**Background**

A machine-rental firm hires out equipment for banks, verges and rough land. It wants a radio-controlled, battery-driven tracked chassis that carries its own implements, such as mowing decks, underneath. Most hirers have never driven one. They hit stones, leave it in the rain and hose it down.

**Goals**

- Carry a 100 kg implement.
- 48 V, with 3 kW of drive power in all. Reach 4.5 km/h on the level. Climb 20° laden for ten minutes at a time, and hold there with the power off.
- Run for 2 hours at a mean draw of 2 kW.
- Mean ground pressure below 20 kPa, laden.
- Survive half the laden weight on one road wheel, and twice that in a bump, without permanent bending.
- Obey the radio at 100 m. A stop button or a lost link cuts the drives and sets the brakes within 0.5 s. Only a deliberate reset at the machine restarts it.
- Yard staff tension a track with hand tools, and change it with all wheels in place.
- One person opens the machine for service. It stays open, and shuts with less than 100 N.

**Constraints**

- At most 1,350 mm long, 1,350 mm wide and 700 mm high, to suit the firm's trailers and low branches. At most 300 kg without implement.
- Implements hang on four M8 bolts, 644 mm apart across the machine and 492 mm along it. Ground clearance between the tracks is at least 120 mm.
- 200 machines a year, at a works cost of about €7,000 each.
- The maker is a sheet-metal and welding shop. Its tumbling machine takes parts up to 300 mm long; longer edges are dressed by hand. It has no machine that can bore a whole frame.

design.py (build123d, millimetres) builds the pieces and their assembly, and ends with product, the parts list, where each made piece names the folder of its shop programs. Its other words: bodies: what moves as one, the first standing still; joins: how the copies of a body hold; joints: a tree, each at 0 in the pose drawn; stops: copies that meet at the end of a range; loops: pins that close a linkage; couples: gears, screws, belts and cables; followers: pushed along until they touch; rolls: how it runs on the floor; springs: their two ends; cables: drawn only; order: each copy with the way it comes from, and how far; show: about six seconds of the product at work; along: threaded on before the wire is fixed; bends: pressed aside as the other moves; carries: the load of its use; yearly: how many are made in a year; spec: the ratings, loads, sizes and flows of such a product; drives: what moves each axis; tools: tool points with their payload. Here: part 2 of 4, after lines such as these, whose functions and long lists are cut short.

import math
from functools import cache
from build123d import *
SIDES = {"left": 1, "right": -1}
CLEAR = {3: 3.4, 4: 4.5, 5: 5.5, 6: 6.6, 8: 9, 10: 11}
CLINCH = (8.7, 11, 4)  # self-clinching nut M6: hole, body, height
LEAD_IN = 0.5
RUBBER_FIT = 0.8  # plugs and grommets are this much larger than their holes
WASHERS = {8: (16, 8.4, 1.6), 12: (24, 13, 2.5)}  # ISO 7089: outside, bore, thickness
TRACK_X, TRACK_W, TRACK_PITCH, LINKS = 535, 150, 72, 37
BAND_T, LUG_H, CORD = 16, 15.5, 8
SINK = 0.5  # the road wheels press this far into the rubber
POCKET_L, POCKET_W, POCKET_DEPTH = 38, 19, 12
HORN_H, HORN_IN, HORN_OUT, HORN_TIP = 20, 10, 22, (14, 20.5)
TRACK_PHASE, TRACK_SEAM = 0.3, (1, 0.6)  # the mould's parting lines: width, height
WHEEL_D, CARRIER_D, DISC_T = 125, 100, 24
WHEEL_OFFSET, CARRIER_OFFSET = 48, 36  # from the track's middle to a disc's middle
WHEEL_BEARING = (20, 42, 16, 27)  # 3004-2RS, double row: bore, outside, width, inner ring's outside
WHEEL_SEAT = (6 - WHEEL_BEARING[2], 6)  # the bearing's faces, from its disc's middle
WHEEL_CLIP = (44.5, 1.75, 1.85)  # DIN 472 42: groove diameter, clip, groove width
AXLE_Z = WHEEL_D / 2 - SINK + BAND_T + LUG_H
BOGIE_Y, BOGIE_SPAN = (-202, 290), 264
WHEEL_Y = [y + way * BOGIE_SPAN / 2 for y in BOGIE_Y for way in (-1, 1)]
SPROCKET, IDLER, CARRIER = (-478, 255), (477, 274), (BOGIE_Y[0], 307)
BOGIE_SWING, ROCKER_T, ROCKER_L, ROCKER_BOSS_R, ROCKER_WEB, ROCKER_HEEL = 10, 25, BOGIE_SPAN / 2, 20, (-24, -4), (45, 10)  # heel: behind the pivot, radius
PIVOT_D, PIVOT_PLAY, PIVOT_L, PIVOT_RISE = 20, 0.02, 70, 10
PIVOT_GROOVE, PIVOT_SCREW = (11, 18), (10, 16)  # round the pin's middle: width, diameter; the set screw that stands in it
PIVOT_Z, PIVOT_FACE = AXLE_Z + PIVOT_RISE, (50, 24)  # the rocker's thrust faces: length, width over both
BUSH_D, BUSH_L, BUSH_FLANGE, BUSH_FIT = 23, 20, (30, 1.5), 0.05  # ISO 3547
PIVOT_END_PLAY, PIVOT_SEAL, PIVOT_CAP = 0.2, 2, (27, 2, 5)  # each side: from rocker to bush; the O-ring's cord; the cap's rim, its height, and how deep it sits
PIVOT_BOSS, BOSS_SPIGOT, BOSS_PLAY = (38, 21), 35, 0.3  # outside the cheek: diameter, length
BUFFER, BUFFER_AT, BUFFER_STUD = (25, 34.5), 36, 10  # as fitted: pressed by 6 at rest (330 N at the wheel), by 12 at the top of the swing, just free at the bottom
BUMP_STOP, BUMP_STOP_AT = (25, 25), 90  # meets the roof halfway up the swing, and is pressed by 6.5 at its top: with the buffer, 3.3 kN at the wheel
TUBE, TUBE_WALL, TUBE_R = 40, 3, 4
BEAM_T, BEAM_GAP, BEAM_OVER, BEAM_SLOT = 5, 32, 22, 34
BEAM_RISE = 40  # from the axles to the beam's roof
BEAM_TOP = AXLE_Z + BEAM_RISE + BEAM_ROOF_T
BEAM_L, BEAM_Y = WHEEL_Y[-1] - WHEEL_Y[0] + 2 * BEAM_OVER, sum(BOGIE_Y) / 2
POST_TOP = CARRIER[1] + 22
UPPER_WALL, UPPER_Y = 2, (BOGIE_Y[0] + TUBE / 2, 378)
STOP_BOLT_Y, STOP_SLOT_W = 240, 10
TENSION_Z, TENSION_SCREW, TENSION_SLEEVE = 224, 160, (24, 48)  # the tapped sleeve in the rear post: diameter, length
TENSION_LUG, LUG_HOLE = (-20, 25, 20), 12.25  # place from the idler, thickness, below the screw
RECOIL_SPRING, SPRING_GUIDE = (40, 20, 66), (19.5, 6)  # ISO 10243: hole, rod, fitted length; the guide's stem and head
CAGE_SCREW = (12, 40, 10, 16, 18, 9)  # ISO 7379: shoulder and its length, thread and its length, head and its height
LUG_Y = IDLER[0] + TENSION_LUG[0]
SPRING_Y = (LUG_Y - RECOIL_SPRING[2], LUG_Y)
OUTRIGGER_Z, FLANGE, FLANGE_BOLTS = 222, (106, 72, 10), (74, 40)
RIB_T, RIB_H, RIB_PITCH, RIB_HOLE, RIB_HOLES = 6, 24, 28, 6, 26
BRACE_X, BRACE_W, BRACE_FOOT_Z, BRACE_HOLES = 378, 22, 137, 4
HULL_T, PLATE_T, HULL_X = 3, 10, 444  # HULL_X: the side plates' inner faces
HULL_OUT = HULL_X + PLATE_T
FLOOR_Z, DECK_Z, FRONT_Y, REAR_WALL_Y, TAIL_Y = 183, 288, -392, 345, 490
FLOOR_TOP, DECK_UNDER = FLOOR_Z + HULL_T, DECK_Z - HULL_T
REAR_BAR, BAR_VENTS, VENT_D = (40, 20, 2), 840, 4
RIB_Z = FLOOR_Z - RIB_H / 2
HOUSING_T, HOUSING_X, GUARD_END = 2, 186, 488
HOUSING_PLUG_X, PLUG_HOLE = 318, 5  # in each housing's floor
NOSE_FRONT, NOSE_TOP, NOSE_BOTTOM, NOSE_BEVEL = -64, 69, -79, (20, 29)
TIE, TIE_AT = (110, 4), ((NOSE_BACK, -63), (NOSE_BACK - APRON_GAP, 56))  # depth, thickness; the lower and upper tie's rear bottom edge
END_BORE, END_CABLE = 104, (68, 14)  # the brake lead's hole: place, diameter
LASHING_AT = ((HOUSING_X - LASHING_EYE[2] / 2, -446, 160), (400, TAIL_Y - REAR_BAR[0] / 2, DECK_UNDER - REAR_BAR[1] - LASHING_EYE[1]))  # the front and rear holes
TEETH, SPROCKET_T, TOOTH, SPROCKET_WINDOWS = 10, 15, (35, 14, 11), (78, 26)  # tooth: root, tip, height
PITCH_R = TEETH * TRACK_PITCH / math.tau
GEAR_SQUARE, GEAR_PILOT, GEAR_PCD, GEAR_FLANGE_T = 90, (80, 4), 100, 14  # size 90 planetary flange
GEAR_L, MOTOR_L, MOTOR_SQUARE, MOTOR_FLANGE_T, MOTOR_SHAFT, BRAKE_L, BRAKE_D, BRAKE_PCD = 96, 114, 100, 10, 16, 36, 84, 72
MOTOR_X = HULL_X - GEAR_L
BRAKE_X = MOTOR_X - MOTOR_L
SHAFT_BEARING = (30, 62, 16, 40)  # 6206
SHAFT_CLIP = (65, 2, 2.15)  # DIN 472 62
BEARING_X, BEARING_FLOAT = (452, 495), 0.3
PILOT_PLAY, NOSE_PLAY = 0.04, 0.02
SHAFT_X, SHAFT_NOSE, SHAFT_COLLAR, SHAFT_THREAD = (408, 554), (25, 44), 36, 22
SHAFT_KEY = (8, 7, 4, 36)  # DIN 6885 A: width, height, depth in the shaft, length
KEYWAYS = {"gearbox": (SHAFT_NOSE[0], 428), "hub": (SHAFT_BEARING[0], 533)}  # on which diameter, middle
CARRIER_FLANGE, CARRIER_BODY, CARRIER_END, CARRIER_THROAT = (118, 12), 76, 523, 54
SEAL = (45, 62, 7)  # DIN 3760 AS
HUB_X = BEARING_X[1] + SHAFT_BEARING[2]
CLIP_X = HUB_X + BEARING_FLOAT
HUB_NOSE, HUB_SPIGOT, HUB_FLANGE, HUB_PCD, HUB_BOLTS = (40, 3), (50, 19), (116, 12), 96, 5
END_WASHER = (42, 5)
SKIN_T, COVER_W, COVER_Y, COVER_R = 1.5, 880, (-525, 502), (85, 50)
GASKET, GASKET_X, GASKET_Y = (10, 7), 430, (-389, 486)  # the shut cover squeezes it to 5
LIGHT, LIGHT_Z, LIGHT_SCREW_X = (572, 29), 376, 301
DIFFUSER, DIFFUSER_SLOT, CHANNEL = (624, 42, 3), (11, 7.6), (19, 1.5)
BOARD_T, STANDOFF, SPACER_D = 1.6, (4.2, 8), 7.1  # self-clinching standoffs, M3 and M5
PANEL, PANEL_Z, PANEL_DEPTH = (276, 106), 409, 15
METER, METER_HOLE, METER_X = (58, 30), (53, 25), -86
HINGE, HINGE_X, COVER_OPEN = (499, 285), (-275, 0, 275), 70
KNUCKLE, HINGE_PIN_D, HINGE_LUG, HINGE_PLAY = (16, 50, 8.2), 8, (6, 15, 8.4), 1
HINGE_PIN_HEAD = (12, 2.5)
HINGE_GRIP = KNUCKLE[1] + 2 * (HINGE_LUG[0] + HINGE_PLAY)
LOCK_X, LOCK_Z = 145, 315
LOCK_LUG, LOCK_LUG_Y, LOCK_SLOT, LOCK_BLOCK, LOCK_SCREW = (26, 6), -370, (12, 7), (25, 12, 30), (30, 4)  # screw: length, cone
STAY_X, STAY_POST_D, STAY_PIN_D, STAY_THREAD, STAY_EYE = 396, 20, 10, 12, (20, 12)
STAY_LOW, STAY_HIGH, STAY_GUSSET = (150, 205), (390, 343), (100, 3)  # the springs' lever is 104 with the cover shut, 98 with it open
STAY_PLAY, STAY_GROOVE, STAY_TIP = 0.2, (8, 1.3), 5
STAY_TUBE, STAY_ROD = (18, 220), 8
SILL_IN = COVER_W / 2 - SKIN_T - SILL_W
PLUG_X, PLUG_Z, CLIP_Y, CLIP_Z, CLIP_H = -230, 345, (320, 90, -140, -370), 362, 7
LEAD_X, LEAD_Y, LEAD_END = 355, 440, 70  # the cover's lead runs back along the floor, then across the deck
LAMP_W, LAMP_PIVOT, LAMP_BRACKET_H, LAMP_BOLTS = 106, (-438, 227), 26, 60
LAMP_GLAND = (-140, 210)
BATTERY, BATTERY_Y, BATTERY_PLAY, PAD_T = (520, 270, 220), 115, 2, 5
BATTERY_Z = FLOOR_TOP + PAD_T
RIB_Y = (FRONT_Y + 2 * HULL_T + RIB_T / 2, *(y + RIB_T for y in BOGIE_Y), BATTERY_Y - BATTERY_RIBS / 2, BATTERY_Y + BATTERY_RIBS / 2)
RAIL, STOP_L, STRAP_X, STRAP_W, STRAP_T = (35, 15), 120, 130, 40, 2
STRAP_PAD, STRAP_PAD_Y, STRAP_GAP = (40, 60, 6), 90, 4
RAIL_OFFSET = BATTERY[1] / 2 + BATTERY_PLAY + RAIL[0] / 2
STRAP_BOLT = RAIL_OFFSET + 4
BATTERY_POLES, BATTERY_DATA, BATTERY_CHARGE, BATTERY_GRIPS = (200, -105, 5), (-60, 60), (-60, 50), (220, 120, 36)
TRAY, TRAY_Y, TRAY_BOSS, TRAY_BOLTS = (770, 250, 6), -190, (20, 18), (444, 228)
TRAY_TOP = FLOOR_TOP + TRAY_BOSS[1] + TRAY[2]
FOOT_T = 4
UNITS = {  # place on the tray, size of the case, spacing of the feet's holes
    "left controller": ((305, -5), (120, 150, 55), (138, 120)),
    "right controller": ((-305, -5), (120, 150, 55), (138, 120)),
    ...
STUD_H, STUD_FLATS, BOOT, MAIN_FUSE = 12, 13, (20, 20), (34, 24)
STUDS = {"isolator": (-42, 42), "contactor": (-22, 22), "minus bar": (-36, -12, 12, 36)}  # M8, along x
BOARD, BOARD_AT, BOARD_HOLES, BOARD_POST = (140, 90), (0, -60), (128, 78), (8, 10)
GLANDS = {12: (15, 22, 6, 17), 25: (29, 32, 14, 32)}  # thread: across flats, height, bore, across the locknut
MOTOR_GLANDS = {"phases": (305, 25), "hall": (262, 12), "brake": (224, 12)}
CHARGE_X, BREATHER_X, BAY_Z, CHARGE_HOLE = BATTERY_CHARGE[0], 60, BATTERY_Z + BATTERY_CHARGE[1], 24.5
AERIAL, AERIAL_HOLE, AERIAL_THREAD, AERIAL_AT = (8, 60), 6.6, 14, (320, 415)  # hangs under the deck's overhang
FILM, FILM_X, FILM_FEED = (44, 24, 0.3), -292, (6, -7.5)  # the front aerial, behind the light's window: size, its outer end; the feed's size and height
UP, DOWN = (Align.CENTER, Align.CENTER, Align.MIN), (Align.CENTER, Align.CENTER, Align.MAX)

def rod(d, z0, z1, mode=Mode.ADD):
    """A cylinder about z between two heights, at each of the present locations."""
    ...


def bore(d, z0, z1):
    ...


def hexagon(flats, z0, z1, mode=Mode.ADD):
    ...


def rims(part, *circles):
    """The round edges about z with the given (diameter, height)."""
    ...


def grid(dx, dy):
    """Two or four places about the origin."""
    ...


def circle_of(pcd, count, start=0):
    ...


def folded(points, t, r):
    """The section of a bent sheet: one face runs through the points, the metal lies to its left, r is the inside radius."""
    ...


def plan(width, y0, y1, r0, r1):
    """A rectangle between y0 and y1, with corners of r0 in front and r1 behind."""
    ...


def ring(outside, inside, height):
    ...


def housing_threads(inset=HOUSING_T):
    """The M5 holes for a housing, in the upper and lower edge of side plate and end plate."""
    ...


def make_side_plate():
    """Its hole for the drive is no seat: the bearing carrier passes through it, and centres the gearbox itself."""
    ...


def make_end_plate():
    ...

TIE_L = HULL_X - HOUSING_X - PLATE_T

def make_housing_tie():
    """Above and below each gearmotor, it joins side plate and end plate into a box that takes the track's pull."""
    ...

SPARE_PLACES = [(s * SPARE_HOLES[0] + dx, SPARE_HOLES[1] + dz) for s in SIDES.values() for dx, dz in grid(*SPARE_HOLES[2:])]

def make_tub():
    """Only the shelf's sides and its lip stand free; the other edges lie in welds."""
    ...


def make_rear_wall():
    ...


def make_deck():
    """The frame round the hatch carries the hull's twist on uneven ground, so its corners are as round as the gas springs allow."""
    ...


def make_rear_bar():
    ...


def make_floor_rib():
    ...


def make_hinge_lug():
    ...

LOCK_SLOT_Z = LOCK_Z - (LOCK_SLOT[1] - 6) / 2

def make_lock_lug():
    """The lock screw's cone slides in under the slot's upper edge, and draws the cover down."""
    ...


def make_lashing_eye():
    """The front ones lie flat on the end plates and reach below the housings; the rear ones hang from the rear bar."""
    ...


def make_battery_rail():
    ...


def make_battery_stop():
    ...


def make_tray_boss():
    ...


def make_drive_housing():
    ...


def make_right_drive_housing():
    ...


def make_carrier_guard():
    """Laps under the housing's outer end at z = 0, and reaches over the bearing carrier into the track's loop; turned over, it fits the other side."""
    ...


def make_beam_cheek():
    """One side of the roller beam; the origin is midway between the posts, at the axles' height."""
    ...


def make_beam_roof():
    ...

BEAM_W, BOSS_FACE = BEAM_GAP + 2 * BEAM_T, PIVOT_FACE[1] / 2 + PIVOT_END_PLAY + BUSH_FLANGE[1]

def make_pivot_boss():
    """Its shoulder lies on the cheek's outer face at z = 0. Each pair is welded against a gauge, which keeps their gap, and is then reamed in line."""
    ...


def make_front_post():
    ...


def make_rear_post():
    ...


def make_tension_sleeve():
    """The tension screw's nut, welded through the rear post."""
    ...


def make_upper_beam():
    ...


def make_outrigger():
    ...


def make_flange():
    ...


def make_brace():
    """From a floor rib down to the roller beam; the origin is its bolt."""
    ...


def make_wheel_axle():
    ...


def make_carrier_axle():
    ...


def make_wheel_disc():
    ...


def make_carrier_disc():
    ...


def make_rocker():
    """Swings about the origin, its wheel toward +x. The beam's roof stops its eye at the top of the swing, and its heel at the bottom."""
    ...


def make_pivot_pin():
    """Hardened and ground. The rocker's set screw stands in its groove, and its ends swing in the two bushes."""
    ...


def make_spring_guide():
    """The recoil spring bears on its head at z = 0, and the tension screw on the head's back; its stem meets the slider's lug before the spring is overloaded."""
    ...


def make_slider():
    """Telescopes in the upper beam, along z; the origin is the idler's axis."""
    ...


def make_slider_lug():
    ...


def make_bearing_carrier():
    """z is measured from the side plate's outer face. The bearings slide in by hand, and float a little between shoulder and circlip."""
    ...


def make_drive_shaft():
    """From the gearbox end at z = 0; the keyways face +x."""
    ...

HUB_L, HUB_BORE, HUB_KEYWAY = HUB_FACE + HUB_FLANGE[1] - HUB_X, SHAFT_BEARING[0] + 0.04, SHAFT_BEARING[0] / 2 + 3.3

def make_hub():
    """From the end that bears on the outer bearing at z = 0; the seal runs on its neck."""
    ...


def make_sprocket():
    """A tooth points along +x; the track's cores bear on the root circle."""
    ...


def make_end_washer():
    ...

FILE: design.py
def make_battery_strap():
    """Stands on the rails at z = 0, and presses the battery down through two foam pads."""
    half, top, toe = BATTERY[1] / 2 + BATTERY_PLAY, PAD_T + BATTERY[2] + STRAP_GAP - RAIL[1], STRAP_BOLT + 13
    with BuildPart() as strap:
        extrude(Plane.YZ * folded([(-toe, 0), (-half, 0), (-half, top), (half, top), (half, 0), (toe, 0)], STRAP_T, STRAP_T), STRAP_W / 2, both=True)
        with Locations(*grid(0, 2 * STRAP_BOLT)):
            Hole(CLEAR[8] / 2)
    return strap.part


UNIT_SCREWS = [(at[0] + dx, at[1] + dy) for at, _, feet in UNITS.values() for dx, dy in grid(*feet)]
BOARD_SCREWS = [(BOARD_AT[0] + dx, BOARD_AT[1] + dy) for dx, dy in grid(*BOARD_HOLES)]


def make_tray():
    """Carries the electrics, and spreads the controllers' heat."""
    with BuildPart() as tray:
        with BuildSketch():
            RectangleRounded(*TRAY[:2], 10)
            for places, d in ((grid(*TRAY_BOLTS), CLEAR[6]), (UNIT_SCREWS, 4), (BOARD_SCREWS, 3)):
                with Locations(*places):
                    Circle(d / 2, mode=Mode.SUBTRACT)
        extrude(amount=TRAY[2])
    return tray.part


def make_control_board():
    with BuildPart() as board:
        Box(*BOARD, BOARD_T, align=UP)
        with Locations(*grid(*BOARD_HOLES)):
            Hole(3.2 / 2)
    return board.part


# ---------------------------------------------------------------- bought: rubber track

TRACK_WHEELS = [(SPROCKET, PITCH_R - CORD), *(((WHEEL_Y[end], AXLE_Z), WHEEL_D / 2 - SINK) for end in (0, -1)), (IDLER, WHEEL_D / 2), (CARRIER, CARRIER_D / 2)]


def track_line(out):
    """The loop round sprocket, road wheels, idler and carrier wheel, so far outside the track's running face."""
    wheels = [(Vector(centre), r + out) for centre, r in TRACK_WHEELS]
    pairs = list(zip(wheels, wheels[1:] + wheels[:1]))
    normals = [(b - a).normalized().rotate(Axis.Z, -math.degrees(math.acos((ra - rb) / (b - a).length))) for (a, ra), (b, rb) in pairs]
    edges = []
    for ((a, ra), (b, rb)), before, after in zip(pairs, normals[-1:] + normals, normals):
        edges += [Edge.make_three_point_arc(a + before * ra, a + (before + after).normalized() * ra, a + after * ra), Edge.make_line(a + after * ra, b + after * rb)]
    return Wire(edges)


def track_stations(shift):
    """One plane a pitch on the cord line: x along the track, y across it, z outward."""
    line = track_line(CORD)
    spots = [(k + TRACK_PHASE + shift) / LINKS % 1 for k in range(LINKS)]
    return [Plane(line @ s, x_dir=line % s, z_dir=(line % s).rotate(Axis.Z, -90)) for s in spots]


def sprocket_angle():
    """Where a tooth points: into the first pocket on the sprocket."""
    way = track_stations(0.5)[0].z_dir
    return math.degrees(math.atan2(way.Y, way.X))


def tapered(low, high, z0, z1):
    """A block between two outlines with parallel sides."""
    a, b = [(*p, z0) for p in low], [(*p, z1) for p in high]
    return Solid(Shell([Face(Wire.make_polygon(corners)) for corners in (a, b, *([a[k - 1], a[k], b[k], b[k - 1]] for k in range(len(a))))]))


def oblong(length, y0, y1):
    return [(-length / 2, y0), (length / 2, y0), (length / 2, y1), (-length / 2, y1)]


def make_track():
    """Slanted lugs with square heads and ribbed shoulders beside a sunken middle band; inside, a pocket and two guide horns a pitch."""
    skin, tread = BAND_T - CORD, BAND_T - CORD + LUG_H
    head = tapered(oblong(42, 10, 32), oblong(29, 12.5, 28), skin - 5, tread + 1)
    arm = tapered([(-21, 25), (18, 25), (34, 73), (-5, 73)], [(-8, 25.5), (8, 25.5), (22, 67.5), (6, 67.5)], skin - 9, tread + 1)
    for x in (10, 14, 18):
        arm -= Pos(X=x) * tapered(oblong(1.6, 68.2, 76), oblong(1.6, 65.5, 76), skin + 3, tread + 2)
    core = tapered(oblong(36, -14, 14), oblong(28, -13, 13), skin - 4, skin + 4)
    horn = tapered(oblong(28, HORN_IN, HORN_OUT), oblong(12, *HORN_TIP), 2 - CORD, -CORD - HORN_H)
    with BuildPart() as track:
        extrude(Face(track_line(BAND_T), [track_line(0)]), TRACK_W / 2, both=True)
        chamfer(track.edges().filter_by(Plane.XY), 3)
        with Locations(*track_stations(0)):
            add([core, *(Rot(Z=turn) * part for turn in (0, 180) for part in (head, horn))])
        for turn, shift in ((0, 0.1), (180, -0.1)):
            with Locations(*track_stations(shift)):
                add(Rot(Z=turn) * Pos(X=-0.1 * TRACK_PITCH) * arm)
        with Locations(*track_stations(0.5)), Locations((0, 0, skin)):
            Box(TRACK_SEAM[0], TRACK_W - 8, 2 * TRACK_SEAM[1])
        extrude(Face(track_line(BAND_T + LUG_H)), TRACK_W, both=True, mode=Mode.INTERSECT)
        with Locations(*track_stations(0.5)):
            add(tapered(oblong(POCKET_L + 4, -POCKET_W / 2, POCKET_W / 2), oblong(POCKET_L - 14, -POCKET_W / 2, POCKET_W / 2), -CORD - 5, POCKET_DEPTH - CORD), mode=Mode.SUBTRACT)
            with Locations(*grid(16, 0)):
                bore(5, skin - 2, skin + 2)  # marks of the mould's core pins
    return track.part


# ---------------------------------------------------------------- bought: standard parts

CAP_HEAD = {4: (7, 3), 5: (8.5, 4), 6: (10, 5), 8: (13, 6), 10: (16, 8)}  # head, key
BUTTON_HEAD = {3: (5.7, 1.65, 2), 5: (9.5, 2.75, 3), 6: (10.5, 3.3, 4), 8: (14, 4.4, 5)}  # head, height, key
HEX = {6: (10, 4, 5.2, 7), 8: (13, 5.3, 6.8, 9.2), 16: (24, 10, 14.8, 19.6)}  # flats, bolt head, nut, locking nut


def make_cap_screw(m, length):
    with BuildPart() as screw:
        rod(m, -length, 0)
        rod(CAP_HEAD[m][0], 0, m)
        chamfer(rims(screw, (CAP_HEAD[m][0], m), (m, -length)), m / 12)
        hexagon(CAP_HEAD[m][1], 0.45 * m, m, Mode.SUBTRACT)
    return screw.part


def make_lock_screw():
    """Its shank is the bolt that passes through the lock lug."""
    length, cone = LOCK_SCREW
    with BuildPart() as screw:
        add(make_cap_screw(6, length - cone + 0.5))
        with Locations((0, 0, cone - length + 0.5)):
            Cone(0.75, 3, cone + 0.5, align=DOWN)
    return screw.part


def make_cage_screw():
    shoulder, length, m, threaded, head, height = CAGE_SCREW
    with BuildPart() as screw:
        rod(shoulder - 0.02, -length, 0)
        rod(m, -length - threaded, -length)
        rod(head, 0, height)
        chamfer(rims(screw, (head, height), (m, -length - threaded)), 0.8)
        hexagon(6, height - 5, height, Mode.SUBTRACT)
    return screw.part


def make_set_screw(m, length):
    with BuildPart() as screw:
        rod(m, -length, 0)
        chamfer(rims(screw, (m, -length)), 0.6)
        hexagon(m / 2, -0.6 * m, 0, Mode.SUBTRACT)
    return screw.part


def make_button_screw(m, length):
    head, height, key = BUTTON_HEAD[m]
    with BuildPart() as screw:
        with BuildSketch(Plane.XZ):
            with BuildLine():
                Polyline((0.65 * key, height), (0, height), (0, -length), (m / 2, -length), (m / 2, 0), (head / 2, 0), (head / 2, 0.15 * height))
                RadiusArc((head / 2, 0.15 * height), (0.65 * key, height), -0.6 * head)
            make_face()
        revolve(axis=Axis.Z)
        hexagon(key, 0.4 * height, height, Mode.SUBTRACT)
    return screw.part


def make_hex_bolt(m, length):
    with BuildPart() as bolt:
        rod(m, -length, 0)
        hexagon(HEX[m][0], 0, HEX[m][1])
    return bolt.part


def make_nut(m, flats, height):
    with BuildPart() as nut:
        hexagon(flats, 0, height)
        bore(m, 0, height)
    return nut.part


def make_lock_nut(m):
    flats, _, height, overall = HEX[m]
    with BuildPart() as nut:
        hexagon(flats, 0, height)
        rod(0.9 * flats, height, overall)
        bore(m, 0, overall)
    return nut.part


def make_clinch_nut():
    hole, outside, height = CLINCH
    with BuildPart() as nut:
        rod(outside, 0, height)
        rod(hole, -0.9, 0)
        bore(6, -0.9, height)
    return nut.part


def make_inner_ring(size):
    inside, _, width, shoulder = size
    with BuildPart() as inner:
        rod(shoulder, 0, width)
        rod(shoulder + 8, width / 4, 3 * width / 4)
        bore(inside, 0, width)
    return inner.part


def make_outer_ring(size):
    _, outside, width, shoulder = size
    with BuildPart() as outer:
        rod(outside, 0, width)
        bore(shoulder + 0.1, 0, width)
        bore(shoulder + 8.1, width / 4 - 0.05, 3 * width / 4 + 0.05)
    return outer.part


def make_circlip(size):
    groove, t, _ = size
    with BuildPart() as clip:
        rod(groove, 0, t)
        with Locations((0.7, 0)):
            bore(groove - 7, 0, t)
        with Locations(*((groove / 2 - 4.8, y) for y in (-6, 6))):
            rod(5.5, 0, t)
            bore(2.5, 0, t)
        with Locations((groove / 2, 0)):
            Box(20, 6, 10, mode=Mode.SUBTRACT)
    return clip.part


E_CLIPS = {6: (12, 0.7), 8: (16, 1)}  # DIN 6799, by groove: outside, thickness


def make_hinge_pin():
    groove, tip = HINGE_GRIP + 0.3, HINGE_GRIP + 4
    with BuildPart() as pin:
        rod(HINGE_PIN_HEAD[0], 0, HINGE_PIN_HEAD[1])
        rod(HINGE_PIN_D, -tip, 0)
        rod(HINGE_PIN_D, -groove - 0.9, -groove, Mode.SUBTRACT)
        rod(6, -groove - 0.9, -groove)
        chamfer(rims(pin, (HINGE_PIN_D, -tip), HINGE_PIN_HEAD), LEAD_IN)
    return pin.part


def make_e_clip(groove):
    outside, t = E_CLIPS[groove]
    with BuildPart() as clip:
        rod(outside, 0, t)
        bore(groove, 0, t)
        Box(outside, 0.85 * groove, t, align=(Align.MIN, Align.CENTER, Align.MIN), mode=Mode.SUBTRACT)
    return clip.part


def make_key():
    width, height, _, length = SHAFT_KEY
    with BuildPart() as key:
        with BuildSketch(Plane.YZ):
            SlotOverall(length, width, rotation=90)
        extrude(amount=height)
    return key.part


def make_shaft_seal():
    inside, outside, width = SEAL
    with BuildPart() as seal:
        rod(outside, 0, width)
        bore(inside, 0, width)
        add(ring(outside - 4, inside + 4, width - 2), mode=Mode.SUBTRACT)
    return seal.part


def make_pivot_bush():
    with BuildPart() as bush:
        rod(BUSH_D + BUSH_FIT, -BUSH_L, 0)
        rod(BUSH_FLANGE[0], 0, BUSH_FLANGE[1])
        bore(PIVOT_D, -BUSH_L, BUSH_FLANGE[1])
        chamfer(rims(bush, (BUSH_D + BUSH_FIT, -BUSH_L), (PIVOT_D, BUSH_FLANGE[1])), LEAD_IN)
    return bush.part


def make_pivot_seal():
    with BuildPart() as seal:
        Torus((BUSH_FLANGE[0] + PIVOT_SEAL) / 2, PIVOT_SEAL / 2)
    return seal.part


def make_pivot_cap():
    rim, height, depth = PIVOT_CAP
    with BuildPart() as cap:
        rod(rim, 0, height)
        rod(BUSH_D + RUBBER_FIT, -depth, 0)
        bore(BUSH_D - 4, -depth, 0)
        chamfer(rims(cap, (BUSH_D + RUBBER_FIT, -depth)), LEAD_IN)
    return cap.part


def make_buffer(size):
    with BuildPart() as buffer:
        rod(size[0], 0, size[1])
        fillet(rims(buffer, size), 4)
        rod(6, -BUFFER_STUD, 0)
    return buffer.part


def make_gland(thread):
    flats, height, hole, _ = GLANDS[thread]
    with BuildPart() as gland:
        rod(thread, -8, 0)
        hexagon(flats, 0, 4)
        rod(flats - 1, 4, height)
        fillet(rims(gland, (flats - 1, height)), 3)
        bore(hole, -8, height)
    return gland.part


def make_breather():
    with BuildPart() as breather:
        rod(12, -10, 0)
        hexagon(17, 0, 5)
        rod(16, 5, 8)
        bore(6, -10, 5)
    return breather.part


def make_cable_bush():
    with BuildPart() as bush:
        rod(END_CABLE[1] + 4, 0, 2)
        rod(END_CABLE[1] + RUBBER_FIT, -PLATE_T, 0)
        bore(7, -PLATE_T, 2)
    return bush.part


def make_blanking_plug():
    with BuildPart() as plug:
        rod(PLUG_HOLE + 4, 0, 2)
        rod(PLUG_HOLE + RUBBER_FIT, 1 - HULL_T, 0)
    return plug.part


def make_gasket():
    width, height = GASKET
    with BuildPart() as gasket:
        extrude(plan(2 * GASKET_X, *GASKET_Y, 30, 40), height)
        extrude(plan(2 * (GASKET_X - width), GASKET_Y[0] + width, GASKET_Y[1] - width, 30 - width, 40 - width), height, mode=Mode.SUBTRACT)
    return gasket.part


def make_strap_pad():
    with BuildPart() as pad:
        Box(*STRAP_PAD, align=DOWN)
    return pad.part


def make_board_post():
    with BuildPart() as post:
        hexagon(5.5, 0, BOARD_POST[1])
        rod(3, -TRAY[2], 0)
        bore(3, BOARD_POST[1] - 7, BOARD_POST[1])
    return post.part


def make_tube_plug():
    with BuildPart() as plug:
        extrude(plan(TUBE, -TUBE / 2, TUBE / 2, TUBE_R, TUBE_R), 3)
        extrude(plan(TUBE - 2 * TUBE_WALL, TUBE_WALL - TUBE / 2, TUBE / 2 - TUBE_WALL, 2, 2), -9)
    return plug.part


# ---------------------------------------------------------------- bought: motor, brake and gearbox (z outward, x to the rear)

def keyed(d, key, z0, z1, mode=Mode.ADD):
    """A shaft or bore with its key toward +x."""
    rod(d, z0, z1, mode)
    with Locations((d / 2, 0, (z0 + z1) / 2)):
        Box(key - 0.4, key, z1 - z0, mode=mode)


def square_flange(z0, z1):
    with BuildSketch() as flange:
        Rectangle(GEAR_SQUARE, GEAR_SQUARE)
        Circle(GEAR_PCD / 2 + 9, mode=Mode.INTERSECT)
    extrude(Pos(Z=z0) * flange.sketch, z1 - z0)


def make_gearbox_case():
    """Its output face is z = 0."""
    with BuildPart() as case:
        square_flange(-GEAR_FLANGE_T, 0)
        square_flange(-GEAR_L, GEAR_FLANGE_T - GEAR_L)
        rod(GEAR_SQUARE - 4, -GEAR_L, 0)
        rod(GEAR_PILOT[0] - PILOT_PLAY, 0, GEAR_PILOT[1])
        bore(40.6, -20, GEAR_PILOT[1])
        bore(70, -62, -20)
        bore(30.1, -GEAR_L, -62)
        bore(34, 8 - GEAR_L, 14 - GEAR_L)
        bore(70.05, -GEAR_L, 4 - GEAR_L)
        with Locations(*circle_of(GEAR_PCD, 4, 45)):
            bore(8, -GEAR_FLANGE_T, 0)
            bore(6, -GEAR_L, GEAR_FLANGE_T - GEAR_L)
    return case.part


def make_gearbox_output():
    """The last planet carrier, with the keyed hollow output. It has no bearings of its own: it floats 0.3 in the case, and the drive shaft centres it."""
    with BuildPart() as output:
        rod(40, -21, 2)
        rod(68, -61.9, -20.1)
        keyed(SHAFT_NOSE[0], SHAFT_KEY[0], SHAFT_X[0] - HULL_X - 2, 2, Mode.SUBTRACT)
        bore(12.2, -62, -44)
    return output.part


def make_gearbox_input():
    """The sun shaft, with the coupling for the motor."""
    with BuildPart() as sun:
        rod(30, 5 - GEAR_L, -62.5)
        rod(33.8, 8.1 - GEAR_L, 13.9 - GEAR_L)
        rod(12, -62.5, -45)
        keyed(MOTOR_SHAFT, 5, 5 - GEAR_L, 30 - GEAR_L, Mode.SUBTRACT)
    return sun.part


def make_motor_stator():
    """Its flange face is z = 0; the leads for phases and Hall sensors are potted into its boss, in line with their glands."""
    with BuildPart() as stator:
        with BuildSketch(Plane.XY.offset(-MOTOR_FLANGE_T)):
            Circle(MOTOR_SQUARE / 2)
            with Locations(*circle_of(GEAR_PCD, 4, 45)):
                Circle(7.5, mode=Mode.SUBTRACT)
        extrude(amount=MOTOR_FLANGE_T - MOTOR_L)
        square_flange(-MOTOR_FLANGE_T, 0)
        rod(70, 0, 3)
        with Locations((MOTOR_SQUARE / 2 - 4, 0, (MOTOR_GLANDS["phases"][0] + MOTOR_GLANDS["hall"][0]) / 2 - MOTOR_X + 3)):
            Box(20, 30, 76)
        bore(MOTOR_SHAFT + 4.1, -MOTOR_L, 3)
        bore(57, 16 - MOTOR_L, -16)
        with Locations(*circle_of(GEAR_PCD, 4, 45)):
            bore(CLEAR[6], -MOTOR_FLANGE_T, 0)
        with Locations(*circle_of(BRAKE_PCD, 3, 0)):
            bore(4, -MOTOR_L, 12 - MOTOR_L)
    return stator.part


def make_motor_rotor():
    with BuildPart() as rotor:
        rod(56, 16.1 - MOTOR_L, -16.1)
        rod(MOTOR_SHAFT + 4, -MOTOR_L, 5)
        keyed(MOTOR_SHAFT, 5, 5, 29)
        keyed(12, 4, -MOTOR_L - 14, -MOTOR_L)
    return rotor.part


def make_brake_body():
    """Magnet, springs and friction plates, with the bail that releases it by hand; it is screwed on at z = 0."""
    with BuildPart() as brake:
        rod(BRAKE_D, -BRAKE_L, 0)
        chamfer(rims(brake, (BRAKE_D, -BRAKE_L)), 2)
        bore(26, -18, 0)
        bore(59, -11, -4)
        with Locations(*circle_of(BRAKE_PCD, 3, 0)):
            bore(CLEAR[4], -BRAKE_L, 0)
        with BuildLine(Plane.YZ.offset(-27)):
            FilletPolyline((-22, 1 - BRAKE_L), (-22, -BRAKE_L - 15), (22, -BRAKE_L - 15), (22, 1 - BRAKE_L), radius=10)
        with BuildSketch(Plane((-27, -22, 1 - BRAKE_L))):
            Circle(2)
        sweep()
    return brake.part


def make_brake_disc():
    with BuildPart() as plate:
        rod(58, -10.9, -4.1)
        rod(24, -16, -0.5)
        keyed(12, 4, -16, -0.5, Mode.SUBTRACT)
    return plate.part


# ---------------------------------------------------------------- bought: gas springs (z along the spring, x along the eyes)

def stay_length(opened=0):
    arm = (Vector(STAY_HIGH) - Vector(HINGE)).rotate(Axis.Z, -opened)
    return (Vector(HINGE) + arm - Vector(STAY_LOW)).length


STAY_STROKE = stay_length(COVER_OPEN) - stay_length()


def stay_eye():
    with Locations(Plane.YZ):
        Cylinder(STAY_EYE[0] / 2, STAY_EYE[1])
        Hole(STAY_PIN_D / 2 + 0.05)


def make_stay_tube():
    d, end = STAY_TUBE
    with BuildPart() as tube:
        rod(d, 20, end)
        rod(10, 6, 20)
        stay_eye()
        bore(d - 3, 26, end - 20)
        bore(STAY_ROD + 0.1, end - 20, end)
    return tube.part


def make_stay_rod():
    piston = STAY_TUBE[1] - 20 - STAY_STROKE - stay_length()
    with BuildPart() as stem:
        rod(STAY_ROD, piston, -6)
        rod(STAY_TUBE[0] - 3.1, piston - 10, piston)
        stay_eye()
    return stem.part


# ---------------------------------------------------------------- bought: lamp, switches and electrics

LENS_Y, LENS_H = -17, 24


def make_lamp_body():
    """A finned housing about its pivot; it shines toward -y."""
    with BuildPart() as lamp:
        with BuildSketch(Plane.XZ.offset(-31)):
            with Locations((0, 5)):
                RectangleRounded(LAMP_W, 60, 13)
        extrude(amount=25)
        with Locations((0, 22, 5)), GridLocations(7, 0, 13, 1):
            Box(3.6, 26, 70, mode=Mode.SUBTRACT)
        with BuildSketch(Plane.XZ.offset(-31)):
            with Locations((0, -3)):
                RectangleRounded(LAMP_W, LENS_H + 10, 5)
        extrude(amount=31 - LENS_Y)
        with Locations(Plane((0, 31, 24), z_dir=(0, -1, 0))):
            rod(13, 0, 27)  # the boss among the fins, with the screw that closes the lamp
            hexagon(4, 24, 27, Mode.SUBTRACT)
        with Locations(*(Plane((s * LAMP_W / 2, 0, 0), z_dir=(s, 0, 0)) for s in SIDES.values())):
            bore(6, -12, 0)
    return lamp.part


def make_lamp_lens():
    """Four lenses in a row."""
    with BuildPart() as lens:
        Box(LAMP_W - 4, 2, LENS_H, align=(Align.CENTER, Align.MAX, Align.CENTER))
        for k in range(4):
            with BuildSketch(Plane.YZ.offset((k - 1.5) * 25.5)):
                with BuildLine():
                    ThreePointArc((-2, LENS_H / 2), (-7, 0), (-2, -LENS_H / 2))
                    Line((-2, -LENS_H / 2), (-2, LENS_H / 2))
                make_face()
            extrude(amount=12, both=True)
    return lens.part


SWITCH_BARREL, SWITCH_BLOCK, SWITCH_BEZEL = 16, (30, 40, 42), 9


def make_switch_bezel():
    """The fixed part of a 22 mm switch; the panel's face is z = 0."""
    with BuildPart() as bezel:
        rod(29, 0, SWITCH_BEZEL)
        chamfer(rims(bezel, (29, SWITCH_BEZEL)), 1.5)
        rod(22, -SWITCH_BARREL, 0)
        bore(14.1, -12, SWITCH_BEZEL)
        bore(17, -12, -4)
    return bezel.part


def switch_stem(top):
    rod(14, -7, top)
    rod(16.8, -7, -4)


def make_stop_button():
    with BuildPart() as button:
        switch_stem(16)
        rod(38, 16, 28)
        fillet(rims(button, (38, 28)), 6)
    return button.part


def make_switch_key():
    with BuildPart() as key:
        switch_stem(SWITCH_BEZEL + 2)
        with BuildSketch(Plane.YZ):
            with Locations((0, SWITCH_BEZEL + 13)):
                RectangleRounded(20, 24, 7)
        extrude(amount=1.25, both=True)
    return key.part


def make_selector_knob():
    with BuildPart() as knob:
        switch_stem(SWITCH_BEZEL + 1)
        rod(22, SWITCH_BEZEL + 0.2, SWITCH_BEZEL + 4)
        with BuildSketch(Plane.XY.offset(SWITCH_BEZEL + 4)):
            SlotOverall(26, 7, rotation=110)
        extrude(amount=11)
    return knob.part

def make_contact_block():
    """With its ring nut, which bears on the back of the panel at z = 0."""
    with BuildPart() as block:
        rod(30, -8, 0)
        with Locations((0, 0, -8)):
            Box(*SWITCH_BLOCK[:2], SWITCH_BLOCK[2] - 8, align=DOWN)
        bore(22, -SWITCH_BARREL - 2, 0)
    return block.part


METER_DEPTH = 26


def make_meter():
    with BuildPart() as meter:
        extrude(plan(METER[0], -METER[1] / 2, METER[1] / 2, 2, 2), 3)
        with Locations((0, 0, 3)):
            Box(METER[0] - 12, METER[1] - 12, 1, mode=Mode.SUBTRACT)
        Box(METER_HOLE[0] - 0.4, METER_HOLE[1] - 0.4, METER_DEPTH, align=DOWN)
        add(tapered(oblong(METER_HOLE[0] - 1, -4, 4), oblong(METER_HOLE[0] + 1, -4, 4), -SKIN_T - 5, -SKIN_T))
        with Locations(*grid(METER_HOLE[0] - 5, 0)):
            Box(2, METER_HOLE[1], 16, align=DOWN, mode=Mode.SUBTRACT)
    return meter.part


PLUG = (56, 24, 20)


def make_cover_plug():
    with BuildPart() as plug:
        Box(*PLUG, align=UP)
        fillet(plug.edges().filter_by(Axis.X).group_by(Axis.Z)[-1], 3)
    return plug.part


def make_cable_clip():
    with BuildPart() as clip:
        Box(20, 20, 2, align=UP)
        Box(8, 12, 2 * CLIP_H - 1, align=UP)
        with Locations(Plane((0, 0, CLIP_H), z_dir=(1, 0, 0))):
            Hole(8.4 / 2)
    return clip.part


def make_battery():
    length, width, height = BATTERY
    with BuildPart() as battery:
        Box(*BATTERY, align=UP)
        fillet(battery.edges().filter_by(lambda e: e.center().Z > 1), 5)
        with Locations(*((s * BATTERY_POLES[0], BATTERY_POLES[1], height) for s in SIDES.values())):
            rod(24, 0, BATTERY_POLES[2])
            rod(8, BATTERY_POLES[2], BATTERY_POLES[2] + STUD_H)
        with Locations((-BATTERY_POLES[0], BATTERY_POLES[1], height + BATTERY_POLES[2])):
            hexagon(STUD_FLATS, 0, 5)
        with Locations((BATTERY_DATA[0], -width / 2, BATTERY_DATA[1]), (BATTERY_CHARGE[0], width / 2, BATTERY_CHARGE[1])):
            Box(26, 12, 16)
        at, span, rise = BATTERY_GRIPS
        with Locations(*((x, 0, height) for x in (-at, at))):
            Box(16, span, rise, align=UP)
            Box(16, span - 20, rise - 10, align=UP, mode=Mode.SUBTRACT)
    return battery.part


def power_stud():
    hexagon(STUD_FLATS, 0, 5)
    rod(8, 5, STUD_H)


def make_terminal_boot():
    """Covers an M8 stud and its lug; the lead leaves by the top."""
    with BuildPart() as boot:
        rod(BOOT[0], 0, BOOT[1])
        fillet(rims(boot, BOOT), 4)
        bore(STUD_FLATS - 0.4, 0, STUD_H + 2)
        bore(9, 0, BOOT[1])
    return boot.part


def unit_case(name, studs=(), terminals=()):
    """A case on a flanged foot, with M8 studs and shrouded terminals on top."""
    _, (length, width, height), feet = UNITS[name]
    extrude(plan(max(length, feet[0] + 12), -max(width, feet[1] + 12) / 2, max(width, feet[1] + 12) / 2, 4, 4), FOOT_T)
    extrude(plan(length, -width / 2, width / 2, 4, 4), height)
    with Locations(*grid(*feet)):
        bore(CLEAR[4], 0, FOOT_T)
    for at in studs:
        with Locations((*at, height)):
            power_stud()
    for at in terminals:
        with Locations((*at, height)):
            Box(10, 10, STUD_H, align=UP)


CONTROLLER_PLUGS = {"phases": (0, -20, 30), "hall": (-43, -20, 16)}  # on its top, and drawn upward: x, y, height with the plug in
CONTROLLER_BRAKE = (32, 16, 26)  # on its front face: x, z, length with the plug in
CONTROLLER_STUDS, CONTROLLER_SIGNAL = {"plus": (-25, 55), "minus": (25, 55)}, (0, -55)


def make_controller():
    """With its keyed plugs, whose housings are clipped onto the leads' contacts once these have passed the glands."""
    _, (length, width, height), _ = UNITS["left controller"]
    with BuildPart() as controller:
        unit_case("left controller", CONTROLLER_STUDS.values())
        with Locations((0, 0, height)), GridLocations(10, 0, 11, 1):
            Box(5, 76, 24, mode=Mode.SUBTRACT)
        for x, y, plug in CONTROLLER_PLUGS.values():
            with Locations((x, y, height)):
                Box(25, 24, 24, align=DOWN)
                Box(24, 20, 8, align=UP)
                Box(21, 17, plug, align=UP)
        x, z, plug = CONTROLLER_BRAKE
        with Locations((x, -width / 2, z)):
            Box(24, 16, 18)
            Box(21, plug, 16, align=(Align.CENTER, Align.MAX, Align.CENTER))
        with Locations((*CONTROLLER_SIGNAL, height)):
            Box(20, 12, STUD_H, align=UP)
    return controller.part


def make_fuse():
    """Screws onto the battery's plus pole, and covers it."""
    with BuildPart() as fuse:
        rod(MAIN_FUSE[0], 0, MAIN_FUSE[1])
        bore(8, 0, STUD_H + 3)
        with Locations((0, 0, MAIN_FUSE[1])):
            power_stud()
    return fuse.part


def make_isolator():
    with BuildPart() as isolator:
        unit_case("isolator", [(x, 0) for x in STUDS["isolator"]])
        with Locations((0, 0, UNITS["isolator"][1][2])):
            rod(34, 0, 6)
            Box(10, 44, 24, align=UP)
    return isolator.part


CONTACTOR_COIL = (0, -18)


def make_contactor():
    with BuildPart() as contactor:
        unit_case("contactor", [(x, 0) for x in STUDS["contactor"]], [CONTACTOR_COIL])
    return contactor.part


def make_minus_bar():
    with BuildPart() as bar:
        unit_case("minus bar", [(x, 0) for x in STUDS["minus bar"]])
    return bar.part


def make_small_fuse():
    with BuildPart() as fuse:
        unit_case("small fuse", terminals=grid(30, 0))
    return fuse.part


RELAY_PLUGS = {"48 V": (-36, 12), "contactor": (-18, 12), "watchdog": (0, 12), "stop": (18, 12), "left controller": (36, 12),
               "reset": (-36, -12), "supply": (-18, -12), "right controller": (0, -12), "right brake": (18, -12), "left brake": (36, -12)}


def make_safety_relay():
    with BuildPart() as relay:
        unit_case("safety relay", terminals=RELAY_PLUGS.values())
    return relay.part


CONVERTER_POLES = {"plus": (15, 32), "minus": (-15, 32), "supply": (22, -10), "enable": (22, -30)}


def make_converter():
    with BuildPart() as converter:
        unit_case("converter", terminals=CONVERTER_POLES.values())
        with Locations((-12, -10, UNITS["converter"][1][2])), GridLocations(8, 0, 5, 1):
            Box(4, 56, 14, mode=Mode.SUBTRACT)
    return converter.part


RECEIVER_PLUGS = {"board": (-15, 0), "front aerial": (0, 0), "rear aerial": (15, 0)}


def make_receiver():
    with BuildPart() as receiver:
        unit_case("receiver", terminals=RECEIVER_PLUGS.values())
    return receiver.part


def make_charge_socket():
    with BuildPart() as socket:
        rod(34, 0, 4)
        rod(24, -22, 0)
        rod(31, 4, 20)
        chamfer(rims(socket, (31, 20)), 2)
    return socket.part


def make_aerial():
    with BuildPart() as aerial:
        rod(12, 0, 18)
        rod(AERIAL[0], 18, AERIAL[1])
        fillet(rims(aerial, AERIAL), 3)
        rod(6, -AERIAL_THREAD, 0)
    return aerial.part


def make_film_aerial():
    """Sticks on the diffuser's back at z = 0, and looks out through the window; its feed lies behind the skirt."""
    size, height = FILM_FEED
    with BuildPart() as aerial:
        Box(*FILM, align=(Align.MIN, Align.CENTER, Align.MIN))
        with Locations((size / 2, -height)):
            Box(size, size, size, align=UP)
    return aerial.part


# ---------------------------------------------------------------- places

def across(x, y, z):
    """For what is drawn in the side view: its x to the rear, its y up."""
    return Plane((x, y, z), x_dir=(0, 1, 0), z_dir=(1, 0, 0)).location


def sideways(way, x, y, z):
    """At x, with its z toward +x or -x, and its x to the rear."""
    return Plane((x, y, z), x_dir=(0, 1, 0), z_dir=(way, 0, 0)).location


def outward(side, x, y, z):
    return sideways(side, side * x, y, z)


def inward(side, x, y, z):
    return sideways(-side, side * x, y, z)


def forward(x, y, z):
    return Plane((x, y, z), x_dir=(1, 0, 0), z_dir=(0, -1, 0)).location


def rearward(x, y, z):
    return Plane((x, y, z), x_dir=(1, 0, 0), z_dir=(0, 1, 0)).location


def turning(side, x):
    """On a sprocket's axis, turned with the sprocket."""
    return outward(side, x, *SPROCKET) * Rot(Z=side * sprocket_angle())


def on_tray(x, y, z=0):
    return x, TRAY_Y + y, TRAY_TOP + z


BOTH = list(SIDES.values())
BOGIES = [(s, y) for s in BOTH for y in BOGIE_Y]
BOGIE_NAMES = [f"{side} {end} bogie" for side in SIDES for end in ("front", "rear")]
TOWARD_MIDDLE = [1 if y < BEAM_Y else -1 for _, y in BOGIES]
# Each axle: its name, the body that carries it, side, y, z, and how far its discs are from the track's middle
AXLES = [(f"{side} road wheel {k + 1}", BOGIE_NAMES[2 * i + k // 2] if k in (1, 2) else "hull", s, y, AXLE_Z, WHEEL_OFFSET)
         for i, (side, s) in enumerate(SIDES.items()) for k, y in enumerate(WHEEL_Y)]
AXLES += [(f"{side} idler", f"{side} tensioner", s, *IDLER, WHEEL_OFFSET) for side, s in SIDES.items()]
AXLES += [(f"{side} carrier wheel", "hull", s, *CARRIER, CARRIER_OFFSET) for side, s in SIDES.items()]
DISCS = [(f"{name} {'outer' if way == s else 'inner'}", body, s, way, (s * TRACK_X + way * offset, y, z)) for name, body, s, y, z, offset in AXLES for way in (s, -s)]
LARGE_DISCS = 2 * sum(offset == WHEEL_OFFSET for *_, offset in AXLES)
PANEL_Y, SKIRT_IN = COVER_Y[1] - PANEL_DEPTH, COVER_Y[1] - SKIN_T
DIFFUSER_BACK = COVER_Y[0] + SKIN_T + DIFFUSER[2]
CHANNEL_Y = DIFFUSER_BACK + CHANNEL[0]
STAY_WAY = Vector(0, STAY_HIGH[0] - STAY_LOW[0], STAY_HIGH[1] - STAY_LOW[1]).normalized()
STOP_RING_T, GLAND_NUT_T, THIN_NUT_T = 3, 5, 8
HULL_CLIPS = [*((LEAD_X, y, FLOOR_TOP, 90) for y in (20, 190)), (LEAD_X, 370, DECK_Z, 90), *((x, LEAD_Y, DECK_Z, 0) for x in (280, LEAD_END + 10))]
SLEEVE_Y, SCREW_Y = BOGIE_Y[1] - TENSION_SLEEVE[1] / 2, SPRING_Y[0] - SPRING_GUIDE[1] - TENSION_SCREW  # the sleeve's front face; under the tension screw's head
LUG_BACK = LUG_Y + TENSION_LUG[1]


def on_unit(unit, x, y=0, z=0):
    at, case, _ = UNITS[unit]
    return on_tray(at[0] + x, at[1] + y, case[2] + z)


POLES = {s: Vector(s * BATTERY_POLES[0], BATTERY_Y + BATTERY_POLES[1], BATTERY_Z + BATTERY[2] + BATTERY_POLES[2]) for s in BOTH}
# Each M8 stud: the copy that it stands on, and its foot
POWER_STUDS = [*((f"{unit.capitalize()}-1", on_unit(unit, x)) for unit, places in STUDS.items() for x in places),
               *((f"Motor controller-{i + 1}", on_unit(f"{side} controller", *at)) for i, side in enumerate(SIDES) for at in CONTROLLER_STUDS.values()),
               ("Main fuse-1", POLES[1] + (0, 0, MAIN_FUSE[1])), ("Battery-1", POLES[-1])]

if __name__ == "__main__":
    discs = [sideways(way, *at) for *_, way, at in DISCS]
    housings = [across(s * x, *SPROCKET) for s in BOTH for x in (HOUSING_X + PLATE_T / 2, HULL_X + PLATE_T / 2)]
    stays = [[Plane((s * STAY_X, *at), x_dir=(1, 0, 0), z_dir=-STAY_WAY).location for s in BOTH] for at in (STAY_HIGH, STAY_LOW)]
    stay_pins = [outward(s, x, *at) for x, at in ((HULL_X, STAY_LOW), (SILL_IN, STAY_HIGH)) for s in BOTH]
    stay_clips = [outward(s, STAY_X - STAY_EYE[1] / 2 - STAY_PLAY - E_CLIPS[8][1], *at) for at in (STAY_LOW, STAY_HIGH) for s in BOTH]
    light = forward(0, CHANNEL_Y, LIGHT_Z)
    small_glands = [(s * MOTOR_GLANDS[lead][0], SPROCKET[1]) for s in BOTH for lead in ("hall", "brake")]
    large_glands = [(s * MOTOR_GLANDS["phases"][0], SPROCKET[1]) for s in BOTH]
    small_nuts = [*(forward(x, FRONT_Y, z) for x, z in small_glands), rearward(LAMP_GLAND[0], FRONT_Y + HULL_T, LAMP_GLAND[1]), forward(BREATHER_X, REAR_WALL_Y - HULL_T, BAY_Z)]
    plugs = [*(rearward(x, FRONT_Y + HULL_T, z) for x, z in SPARE_PLACES), *(Pos(s * HOUSING_PLUG_X, SPROCKET[0], SPROCKET[1] + NOSE_BOTTOM) * Rot(X=180) for s in BOTH)]
    clips = [*(sideways(1, SKIN_T - COVER_W / 2, y, CLIP_Z) for y in CLIP_Y), *(Pos(x, y, z) * Rot(Z=turn) for x, y, z, turn in HULL_CLIPS)]

    def pivots(out):
        return [sideways(way, s * TRACK_X + way * out, y, PIVOT_Z) for s, y in BOGIES for way in (1, -1)]

    def on_rockers(at):
        return [Pos(s * TRACK_X, y + way * at, PIVOT_Z + ROCKER_WEB[1]) for (s, y), way in zip(BOGIES, TOWARD_MIDDLE)]

    def each(piece, places):
        return [place * piece for place in places]

    assembly = Compound(children=[
        Location((0, 0, FLOOR_Z)) * make_tub(),  # Tub-1
        *each(make_side_plate(), housings[1::2]),  # Side plate
        *each(make_end_plate(), housings[::2]),  # End plate
        *each(make_housing_tie(), [Pos(s * (HULL_X - TIE_L / 2), SPROCKET[0] + y, SPROCKET[1] + z) for y, z in TIE_AT for s in BOTH]),  # Housing tie
        *each(make_floor_rib(), [forward(0, y, RIB_Z) for y in RIB_Y]),  # Floor rib
        forward(0, REAR_WALL_Y, (FLOOR_TOP + DECK_UNDER) / 2) * make_rear_wall(),  # Rear wall-1
        across(0, TAIL_Y - REAR_BAR[0] / 2, DECK_UNDER - REAR_BAR[1] / 2) * make_rear_bar(),  # Rear bar-1
        Location((0, 0, DECK_UNDER)) * make_deck(),  # Deck-1
        *each(make_hinge_lug(), [across(x + s * (HINGE_GRIP - HINGE_LUG[0]) / 2, *HINGE) for x in HINGE_X for s in BOTH]),  # Hinge lug
        *each(make_lock_lug(), [forward(s * LOCK_X, LOCK_LUG_Y, LOCK_SLOT_Z) * Rot(Z=90) for s in BOTH]),  # Lock lug
        *each(make_lashing_eye(), [across(s * x, y, z) * Rot(Z=-90) for x, y, z in LASHING_AT for s in BOTH]),  # Lashing eye
        *each(make_battery_rail(), [Pos(0, BATTERY_Y, FLOOR_TOP) * Rot(Z=turn) * Pos(Y=RAIL_OFFSET) for turn in (0, 180)]),  # Battery rail
        *each(make_battery_stop(), [Pos(s * (BATTERY[0] / 2 + BATTERY_PLAY + RAIL[0] / 2), BATTERY_Y, FLOOR_TOP) * Rot(Z=90) for s in BOTH]),  # Battery stop
        *each(make_tray_boss(), [Pos(x, TRAY_Y + y, FLOOR_TOP) for x, y in grid(*TRAY_BOLTS)]),  # Tray boss
        *each(make_gasket(), [Pos(Z=DECK_Z)]),  # Gasket
        across(HOUSING_X, *SPROCKET) * make_drive_housing(),  # Drive housing-1
        across(-HOUSING_X, *SPROCKET) * make_right_drive_housing(),  # Right drive housing-1
        *each(make_carrier_guard(), [outward(s, HULL_X, SPROCKET[0], SPROCKET[1] + (s < 0) * (NOSE_TOP + NOSE_BOTTOM)) for s in BOTH]),  # Carrier guard
        *each(make_button_screw(5, 12), [plate * hole.offset(HOUSING_T).location for plate in housings for hole in housing_threads()]),  # Housing screw

        *each(make_beam_roof(), [Pos(s * TRACK_X, BEAM_Y, AXLE_Z + BEAM_RISE) for s in BOTH]),  # Beam roof
        *each(make_beam_cheek(), [across(s * (TRACK_X + way * (BEAM_GAP + BEAM_T) / 2), BEAM_Y, AXLE_Z) for s in BOTH for way in (1, -1)]),  # Beam cheek
        *each(make_pivot_boss(), pivots(BEAM_W / 2)),  # Pivot boss
        *each(make_front_post(), [Pos(s * TRACK_X, BOGIE_Y[0], BEAM_TOP) for s in BOTH]),  # Front post
        *each(make_tube_plug(), [Pos(s * TRACK_X, BOGIE_Y[0], POST_TOP) for s in BOTH]),  # Tube plug
        *each(make_rear_post(), [Pos(s * TRACK_X, BOGIE_Y[1], BEAM_TOP) for s in BOTH]),  # Rear post
        *each(make_tension_sleeve(), [rearward(s * TRACK_X, SLEEVE_Y, TENSION_Z) for s in BOTH]),  # Tension sleeve
        *each(make_upper_beam(), [rearward(s * TRACK_X, UPPER_Y[0], IDLER[1]) for s in BOTH]),  # Upper beam
        *each(make_outrigger(), [outward(s, HULL_OUT + FLANGE[2], y, OUTRIGGER_Z) for s, y in BOGIES]),  # Outrigger
        *each(make_flange(), [outward(s, HULL_OUT, y, OUTRIGGER_Z) for s, y in BOGIES]),  # Flange
        *each(make_cap_screw(10, 20), [inward(s, HULL_X, y + dy, OUTRIGGER_Z + dz) for s, y in BOGIES for dy, dz in grid(*FLANGE_BOLTS)]),  # Flange screw
        *each(make_brace(), [Pos(s * BRACE_X, y, RIB_Z) * Rot(Z=90 - 90 * s) * Rot(X=90) for s, y in BOGIES]),  # Brace
        *each(make_hex_bolt(8, 25), [forward(s * BRACE_X, y - RIB_T / 2, RIB_Z) for s, y in BOGIES]),  # Brace bolt
        *each(make_lock_nut(8), [rearward(s * BRACE_X, y + 1.5 * RIB_T, RIB_Z) for s, y in BOGIES]),  # Brace nut

        *each(make_rocker(), [Plane((s * TRACK_X, y, PIVOT_Z), x_dir=(0, way, 0), z_dir=(way, 0, 0)).location for (s, y), way in zip(BOGIES, TOWARD_MIDDLE)]),  # Rocker
        *each(make_buffer(BUFFER), on_rockers(BUFFER_AT)),  # Rubber buffer
        *each(make_buffer(BUMP_STOP), on_rockers(BUMP_STOP_AT)),  # Bump stop
        *each(make_pivot_bush(), [at * Rot(X=180) for at in pivots(BOSS_FACE)]),  # Pivot bush
        *each(make_pivot_seal(), pivots((PIVOT_FACE[1] / 2 + BOSS_FACE) / 2)),  # Pivot seal
        *each(make_pivot_cap(), pivots(BEAM_W / 2 + PIVOT_BOSS[1])),  # Pivot cap
        *each(make_pivot_pin(), pivots(0)[::2]),  # Pivot pin
        *each(make_set_screw(*PIVOT_SCREW), [Pos(s * TRACK_X, y, PIVOT_Z - PIVOT_GROOVE[1] / 2 - PIVOT_SCREW[1]) * Rot(X=180) for s, y in BOGIES]),  # Pivot screw
        *each(make_wheel_axle(), [across(s * TRACK_X, y, z) for _, _, s, y, z, _ in AXLES[:LARGE_DISCS // 2]]),  # Wheel axle
        *each(make_carrier_axle(), [across(s * TRACK_X, *CARRIER) for s in BOTH]),  # Carrier axle
        *each(make_wheel_disc(), discs[:LARGE_DISCS]),  # Wheel disc
        *each(make_carrier_disc(), discs[LARGE_DISCS:]),  # Carrier disc
        *each(make_outer_ring(WHEEL_BEARING), [at * Pos(Z=WHEEL_SEAT[0]) for at in discs]),  # Wheel bearing outer ring
        *each(make_inner_ring(WHEEL_BEARING), [at * Pos(Z=WHEEL_SEAT[0]) for at in discs]),  # Wheel bearing inner ring
        *each(make_circlip(WHEEL_CLIP), [at * Pos(Z=WHEEL_SEAT[1]) for at in discs]),  # Wheel circlip
        *each(ring(24, 8.4, 2), [at * Pos(Z=WHEEL_SEAT[1]) for at in discs]),  # Wheel washer
        *each(make_button_screw(8, 16), [at * Pos(Z=WHEEL_SEAT[1] + 2) for at in discs]),  # Wheel screw

        *each(make_slider(), [rearward(s * TRACK_X, *IDLER) for s in BOTH]),  # Slider
        *each(make_slider_lug(), [forward(s * TRACK_X, LUG_BACK, TENSION_Z) for s in BOTH]),  # Slider lug
        *each(make_hex_bolt(8, 55), [outward(s, TRACK_X + TUBE / 2, STOP_BOLT_Y, IDLER[1]) for s in BOTH]),  # Slider bolt
        *each(make_lock_nut(8), [inward(s, TRACK_X - TUBE / 2, STOP_BOLT_Y, IDLER[1]) for s in BOTH]),  # Slider nut
        *each(make_hex_bolt(16, TENSION_SCREW), [forward(s * TRACK_X, SCREW_Y, TENSION_Z) for s in BOTH]),  # Tension screw
        *each(make_nut(16, 24, THIN_NUT_T), [forward(s * TRACK_X, SLEEVE_Y, TENSION_Z) for s in BOTH]),  # Tension lock nut
        *each(ring(*RECOIL_SPRING), [rearward(s * TRACK_X, SPRING_Y[0], TENSION_Z) for s in BOTH]),  # Recoil spring
        *each(make_spring_guide(), [rearward(s * TRACK_X, SPRING_Y[0], TENSION_Z) for s in BOTH]),  # Spring guide
        *each(ring(*WASHERS[12]), [rearward(s * TRACK_X, LUG_BACK, TENSION_Z) for s in BOTH]),  # Cage washer
        *each(make_cage_screw(), [rearward(s * TRACK_X, LUG_BACK + WASHERS[12][2], TENSION_Z) for s in BOTH]),  # Cage screw
        *each(make_track(), [across(s * TRACK_X, 0, 0) for s in BOTH]),  # Track

        *each(make_gearbox_case(), [outward(s, HULL_X, *SPROCKET) for s in BOTH]),  # Gearbox case
        *each(make_gearbox_output(), [turning(s, HULL_X) for s in BOTH]),  # Gearbox output
        *each(make_gearbox_input(), [outward(s, HULL_X, *SPROCKET) for s in BOTH]),  # Gearbox input
        *each(make_motor_stator(), [outward(s, MOTOR_X, *SPROCKET) for s in BOTH]),  # Motor stator
        *each(make_motor_rotor(), [outward(s, MOTOR_X, *SPROCKET) for s in BOTH]),  # Motor rotor
        *each(make_cap_screw(6, 20), [inward(s, MOTOR_X - MOTOR_FLANGE_T, *SPROCKET) * Pos(p) for s in BOTH for p in circle_of(GEAR_PCD, 4, 45)]),  # Motor screw
        *each(make_brake_body(), [outward(s, BRAKE_X, *SPROCKET) for s in BOTH]),  # Brake body
        *each(make_brake_disc(), [outward(s, BRAKE_X, *SPROCKET) for s in BOTH]),  # Brake disc
        *each(make_cap_screw(4, 45), [inward(s, BRAKE_X - BRAKE_L, *SPROCKET) * Pos(p) for s in BOTH for p in circle_of(BRAKE_PCD, 3)]),  # Brake screw
        *each(make_bearing_carrier(), [outward(s, HULL_OUT, *SPROCKET) for s in BOTH]),  # Bearing carrier
        *each(make_cap_screw(8, 35), [outward(s, HULL_OUT + CARRIER_FLANGE[1], *SPROCKET) * Pos(p) for s in BOTH for p in circle_of(GEAR_PCD, 4, 45)]),  # Carrier screw
        *each(make_drive_shaft(), [turning(s, SHAFT_X[0]) for s in BOTH]),  # Drive shaft
        *each(make_outer_ring(SHAFT_BEARING), [outward(s, x, *SPROCKET) for s in BOTH for x in BEARING_X]),  # Shaft bearing outer ring
        *each(make_inner_ring(SHAFT_BEARING), [outward(s, x, *SPROCKET) for s in BOTH for x in BEARING_X]),  # Shaft bearing inner ring
        *each(make_circlip(SHAFT_CLIP), [outward(s, CLIP_X, *SPROCKET) for s in BOTH]),  # Shaft circlip
        *each(make_shaft_seal(), [outward(s, CARRIER_END - SEAL[2] - 1, *SPROCKET) for s in BOTH]),  # Shaft seal
        *each(make_key(), [turning(s, x) * Pos(d / 2 - SHAFT_KEY[2]) for s in BOTH for d, x in KEYWAYS.values()]),  # Shaft key
        *each(make_hub(), [turning(s, HUB_X) for s in BOTH]),  # Hub
        *each(make_sprocket(), [turning(s, TRACK_X) for s in BOTH]),  # Sprocket
        *each(ring(*WASHERS[8]), [turning(s, TRACK_X - SPROCKET_T / 2 - WASHERS[8][2]) * Pos(p) for s in BOTH for p in circle_of(HUB_PCD, HUB_BOLTS)]),  # Sprocket washer
        *each(make_cap_screw(8, 25), [turning(s, TRACK_X - SPROCKET_T / 2 - WASHERS[8][2]) * Pos(p) * Rot(X=180) for s in BOTH for p in circle_of(HUB_PCD, HUB_BOLTS)]),  # Sprocket screw
        *each(make_end_washer(), [turning(s, HUB_X + HUB_L) for s in BOTH]),  # End washer
        *each(make_cap_screw(10, 25), [turning(s, HUB_X + HUB_L + END_WASHER[1]) for s in BOTH]),  # Hub screw

        *each(make_gland(25), [rearward(x, FRONT_Y + HULL_T, z) for x, z in large_glands]),  # Large gland
        *each(make_nut(25, GLANDS[25][3], GLAND_NUT_T), [forward(x, FRONT_Y, z) for x, z in large_glands]),  # Large gland nut
        *each(make_gland(12), [*(rearward(x, FRONT_Y + HULL_T, z) for x, z in small_glands), forward(LAMP_GLAND[0], FRONT_Y, LAMP_GLAND[1])]),  # Small gland
        *each(make_nut(12, GLANDS[12][3], GLAND_NUT_T), small_nuts),  # Small gland nut
        *each(make_cable_bush(), [inward(s, HOUSING_X, SPROCKET[0] + END_CABLE[0], SPROCKET[1]) for s in BOTH]),  # Cable bush
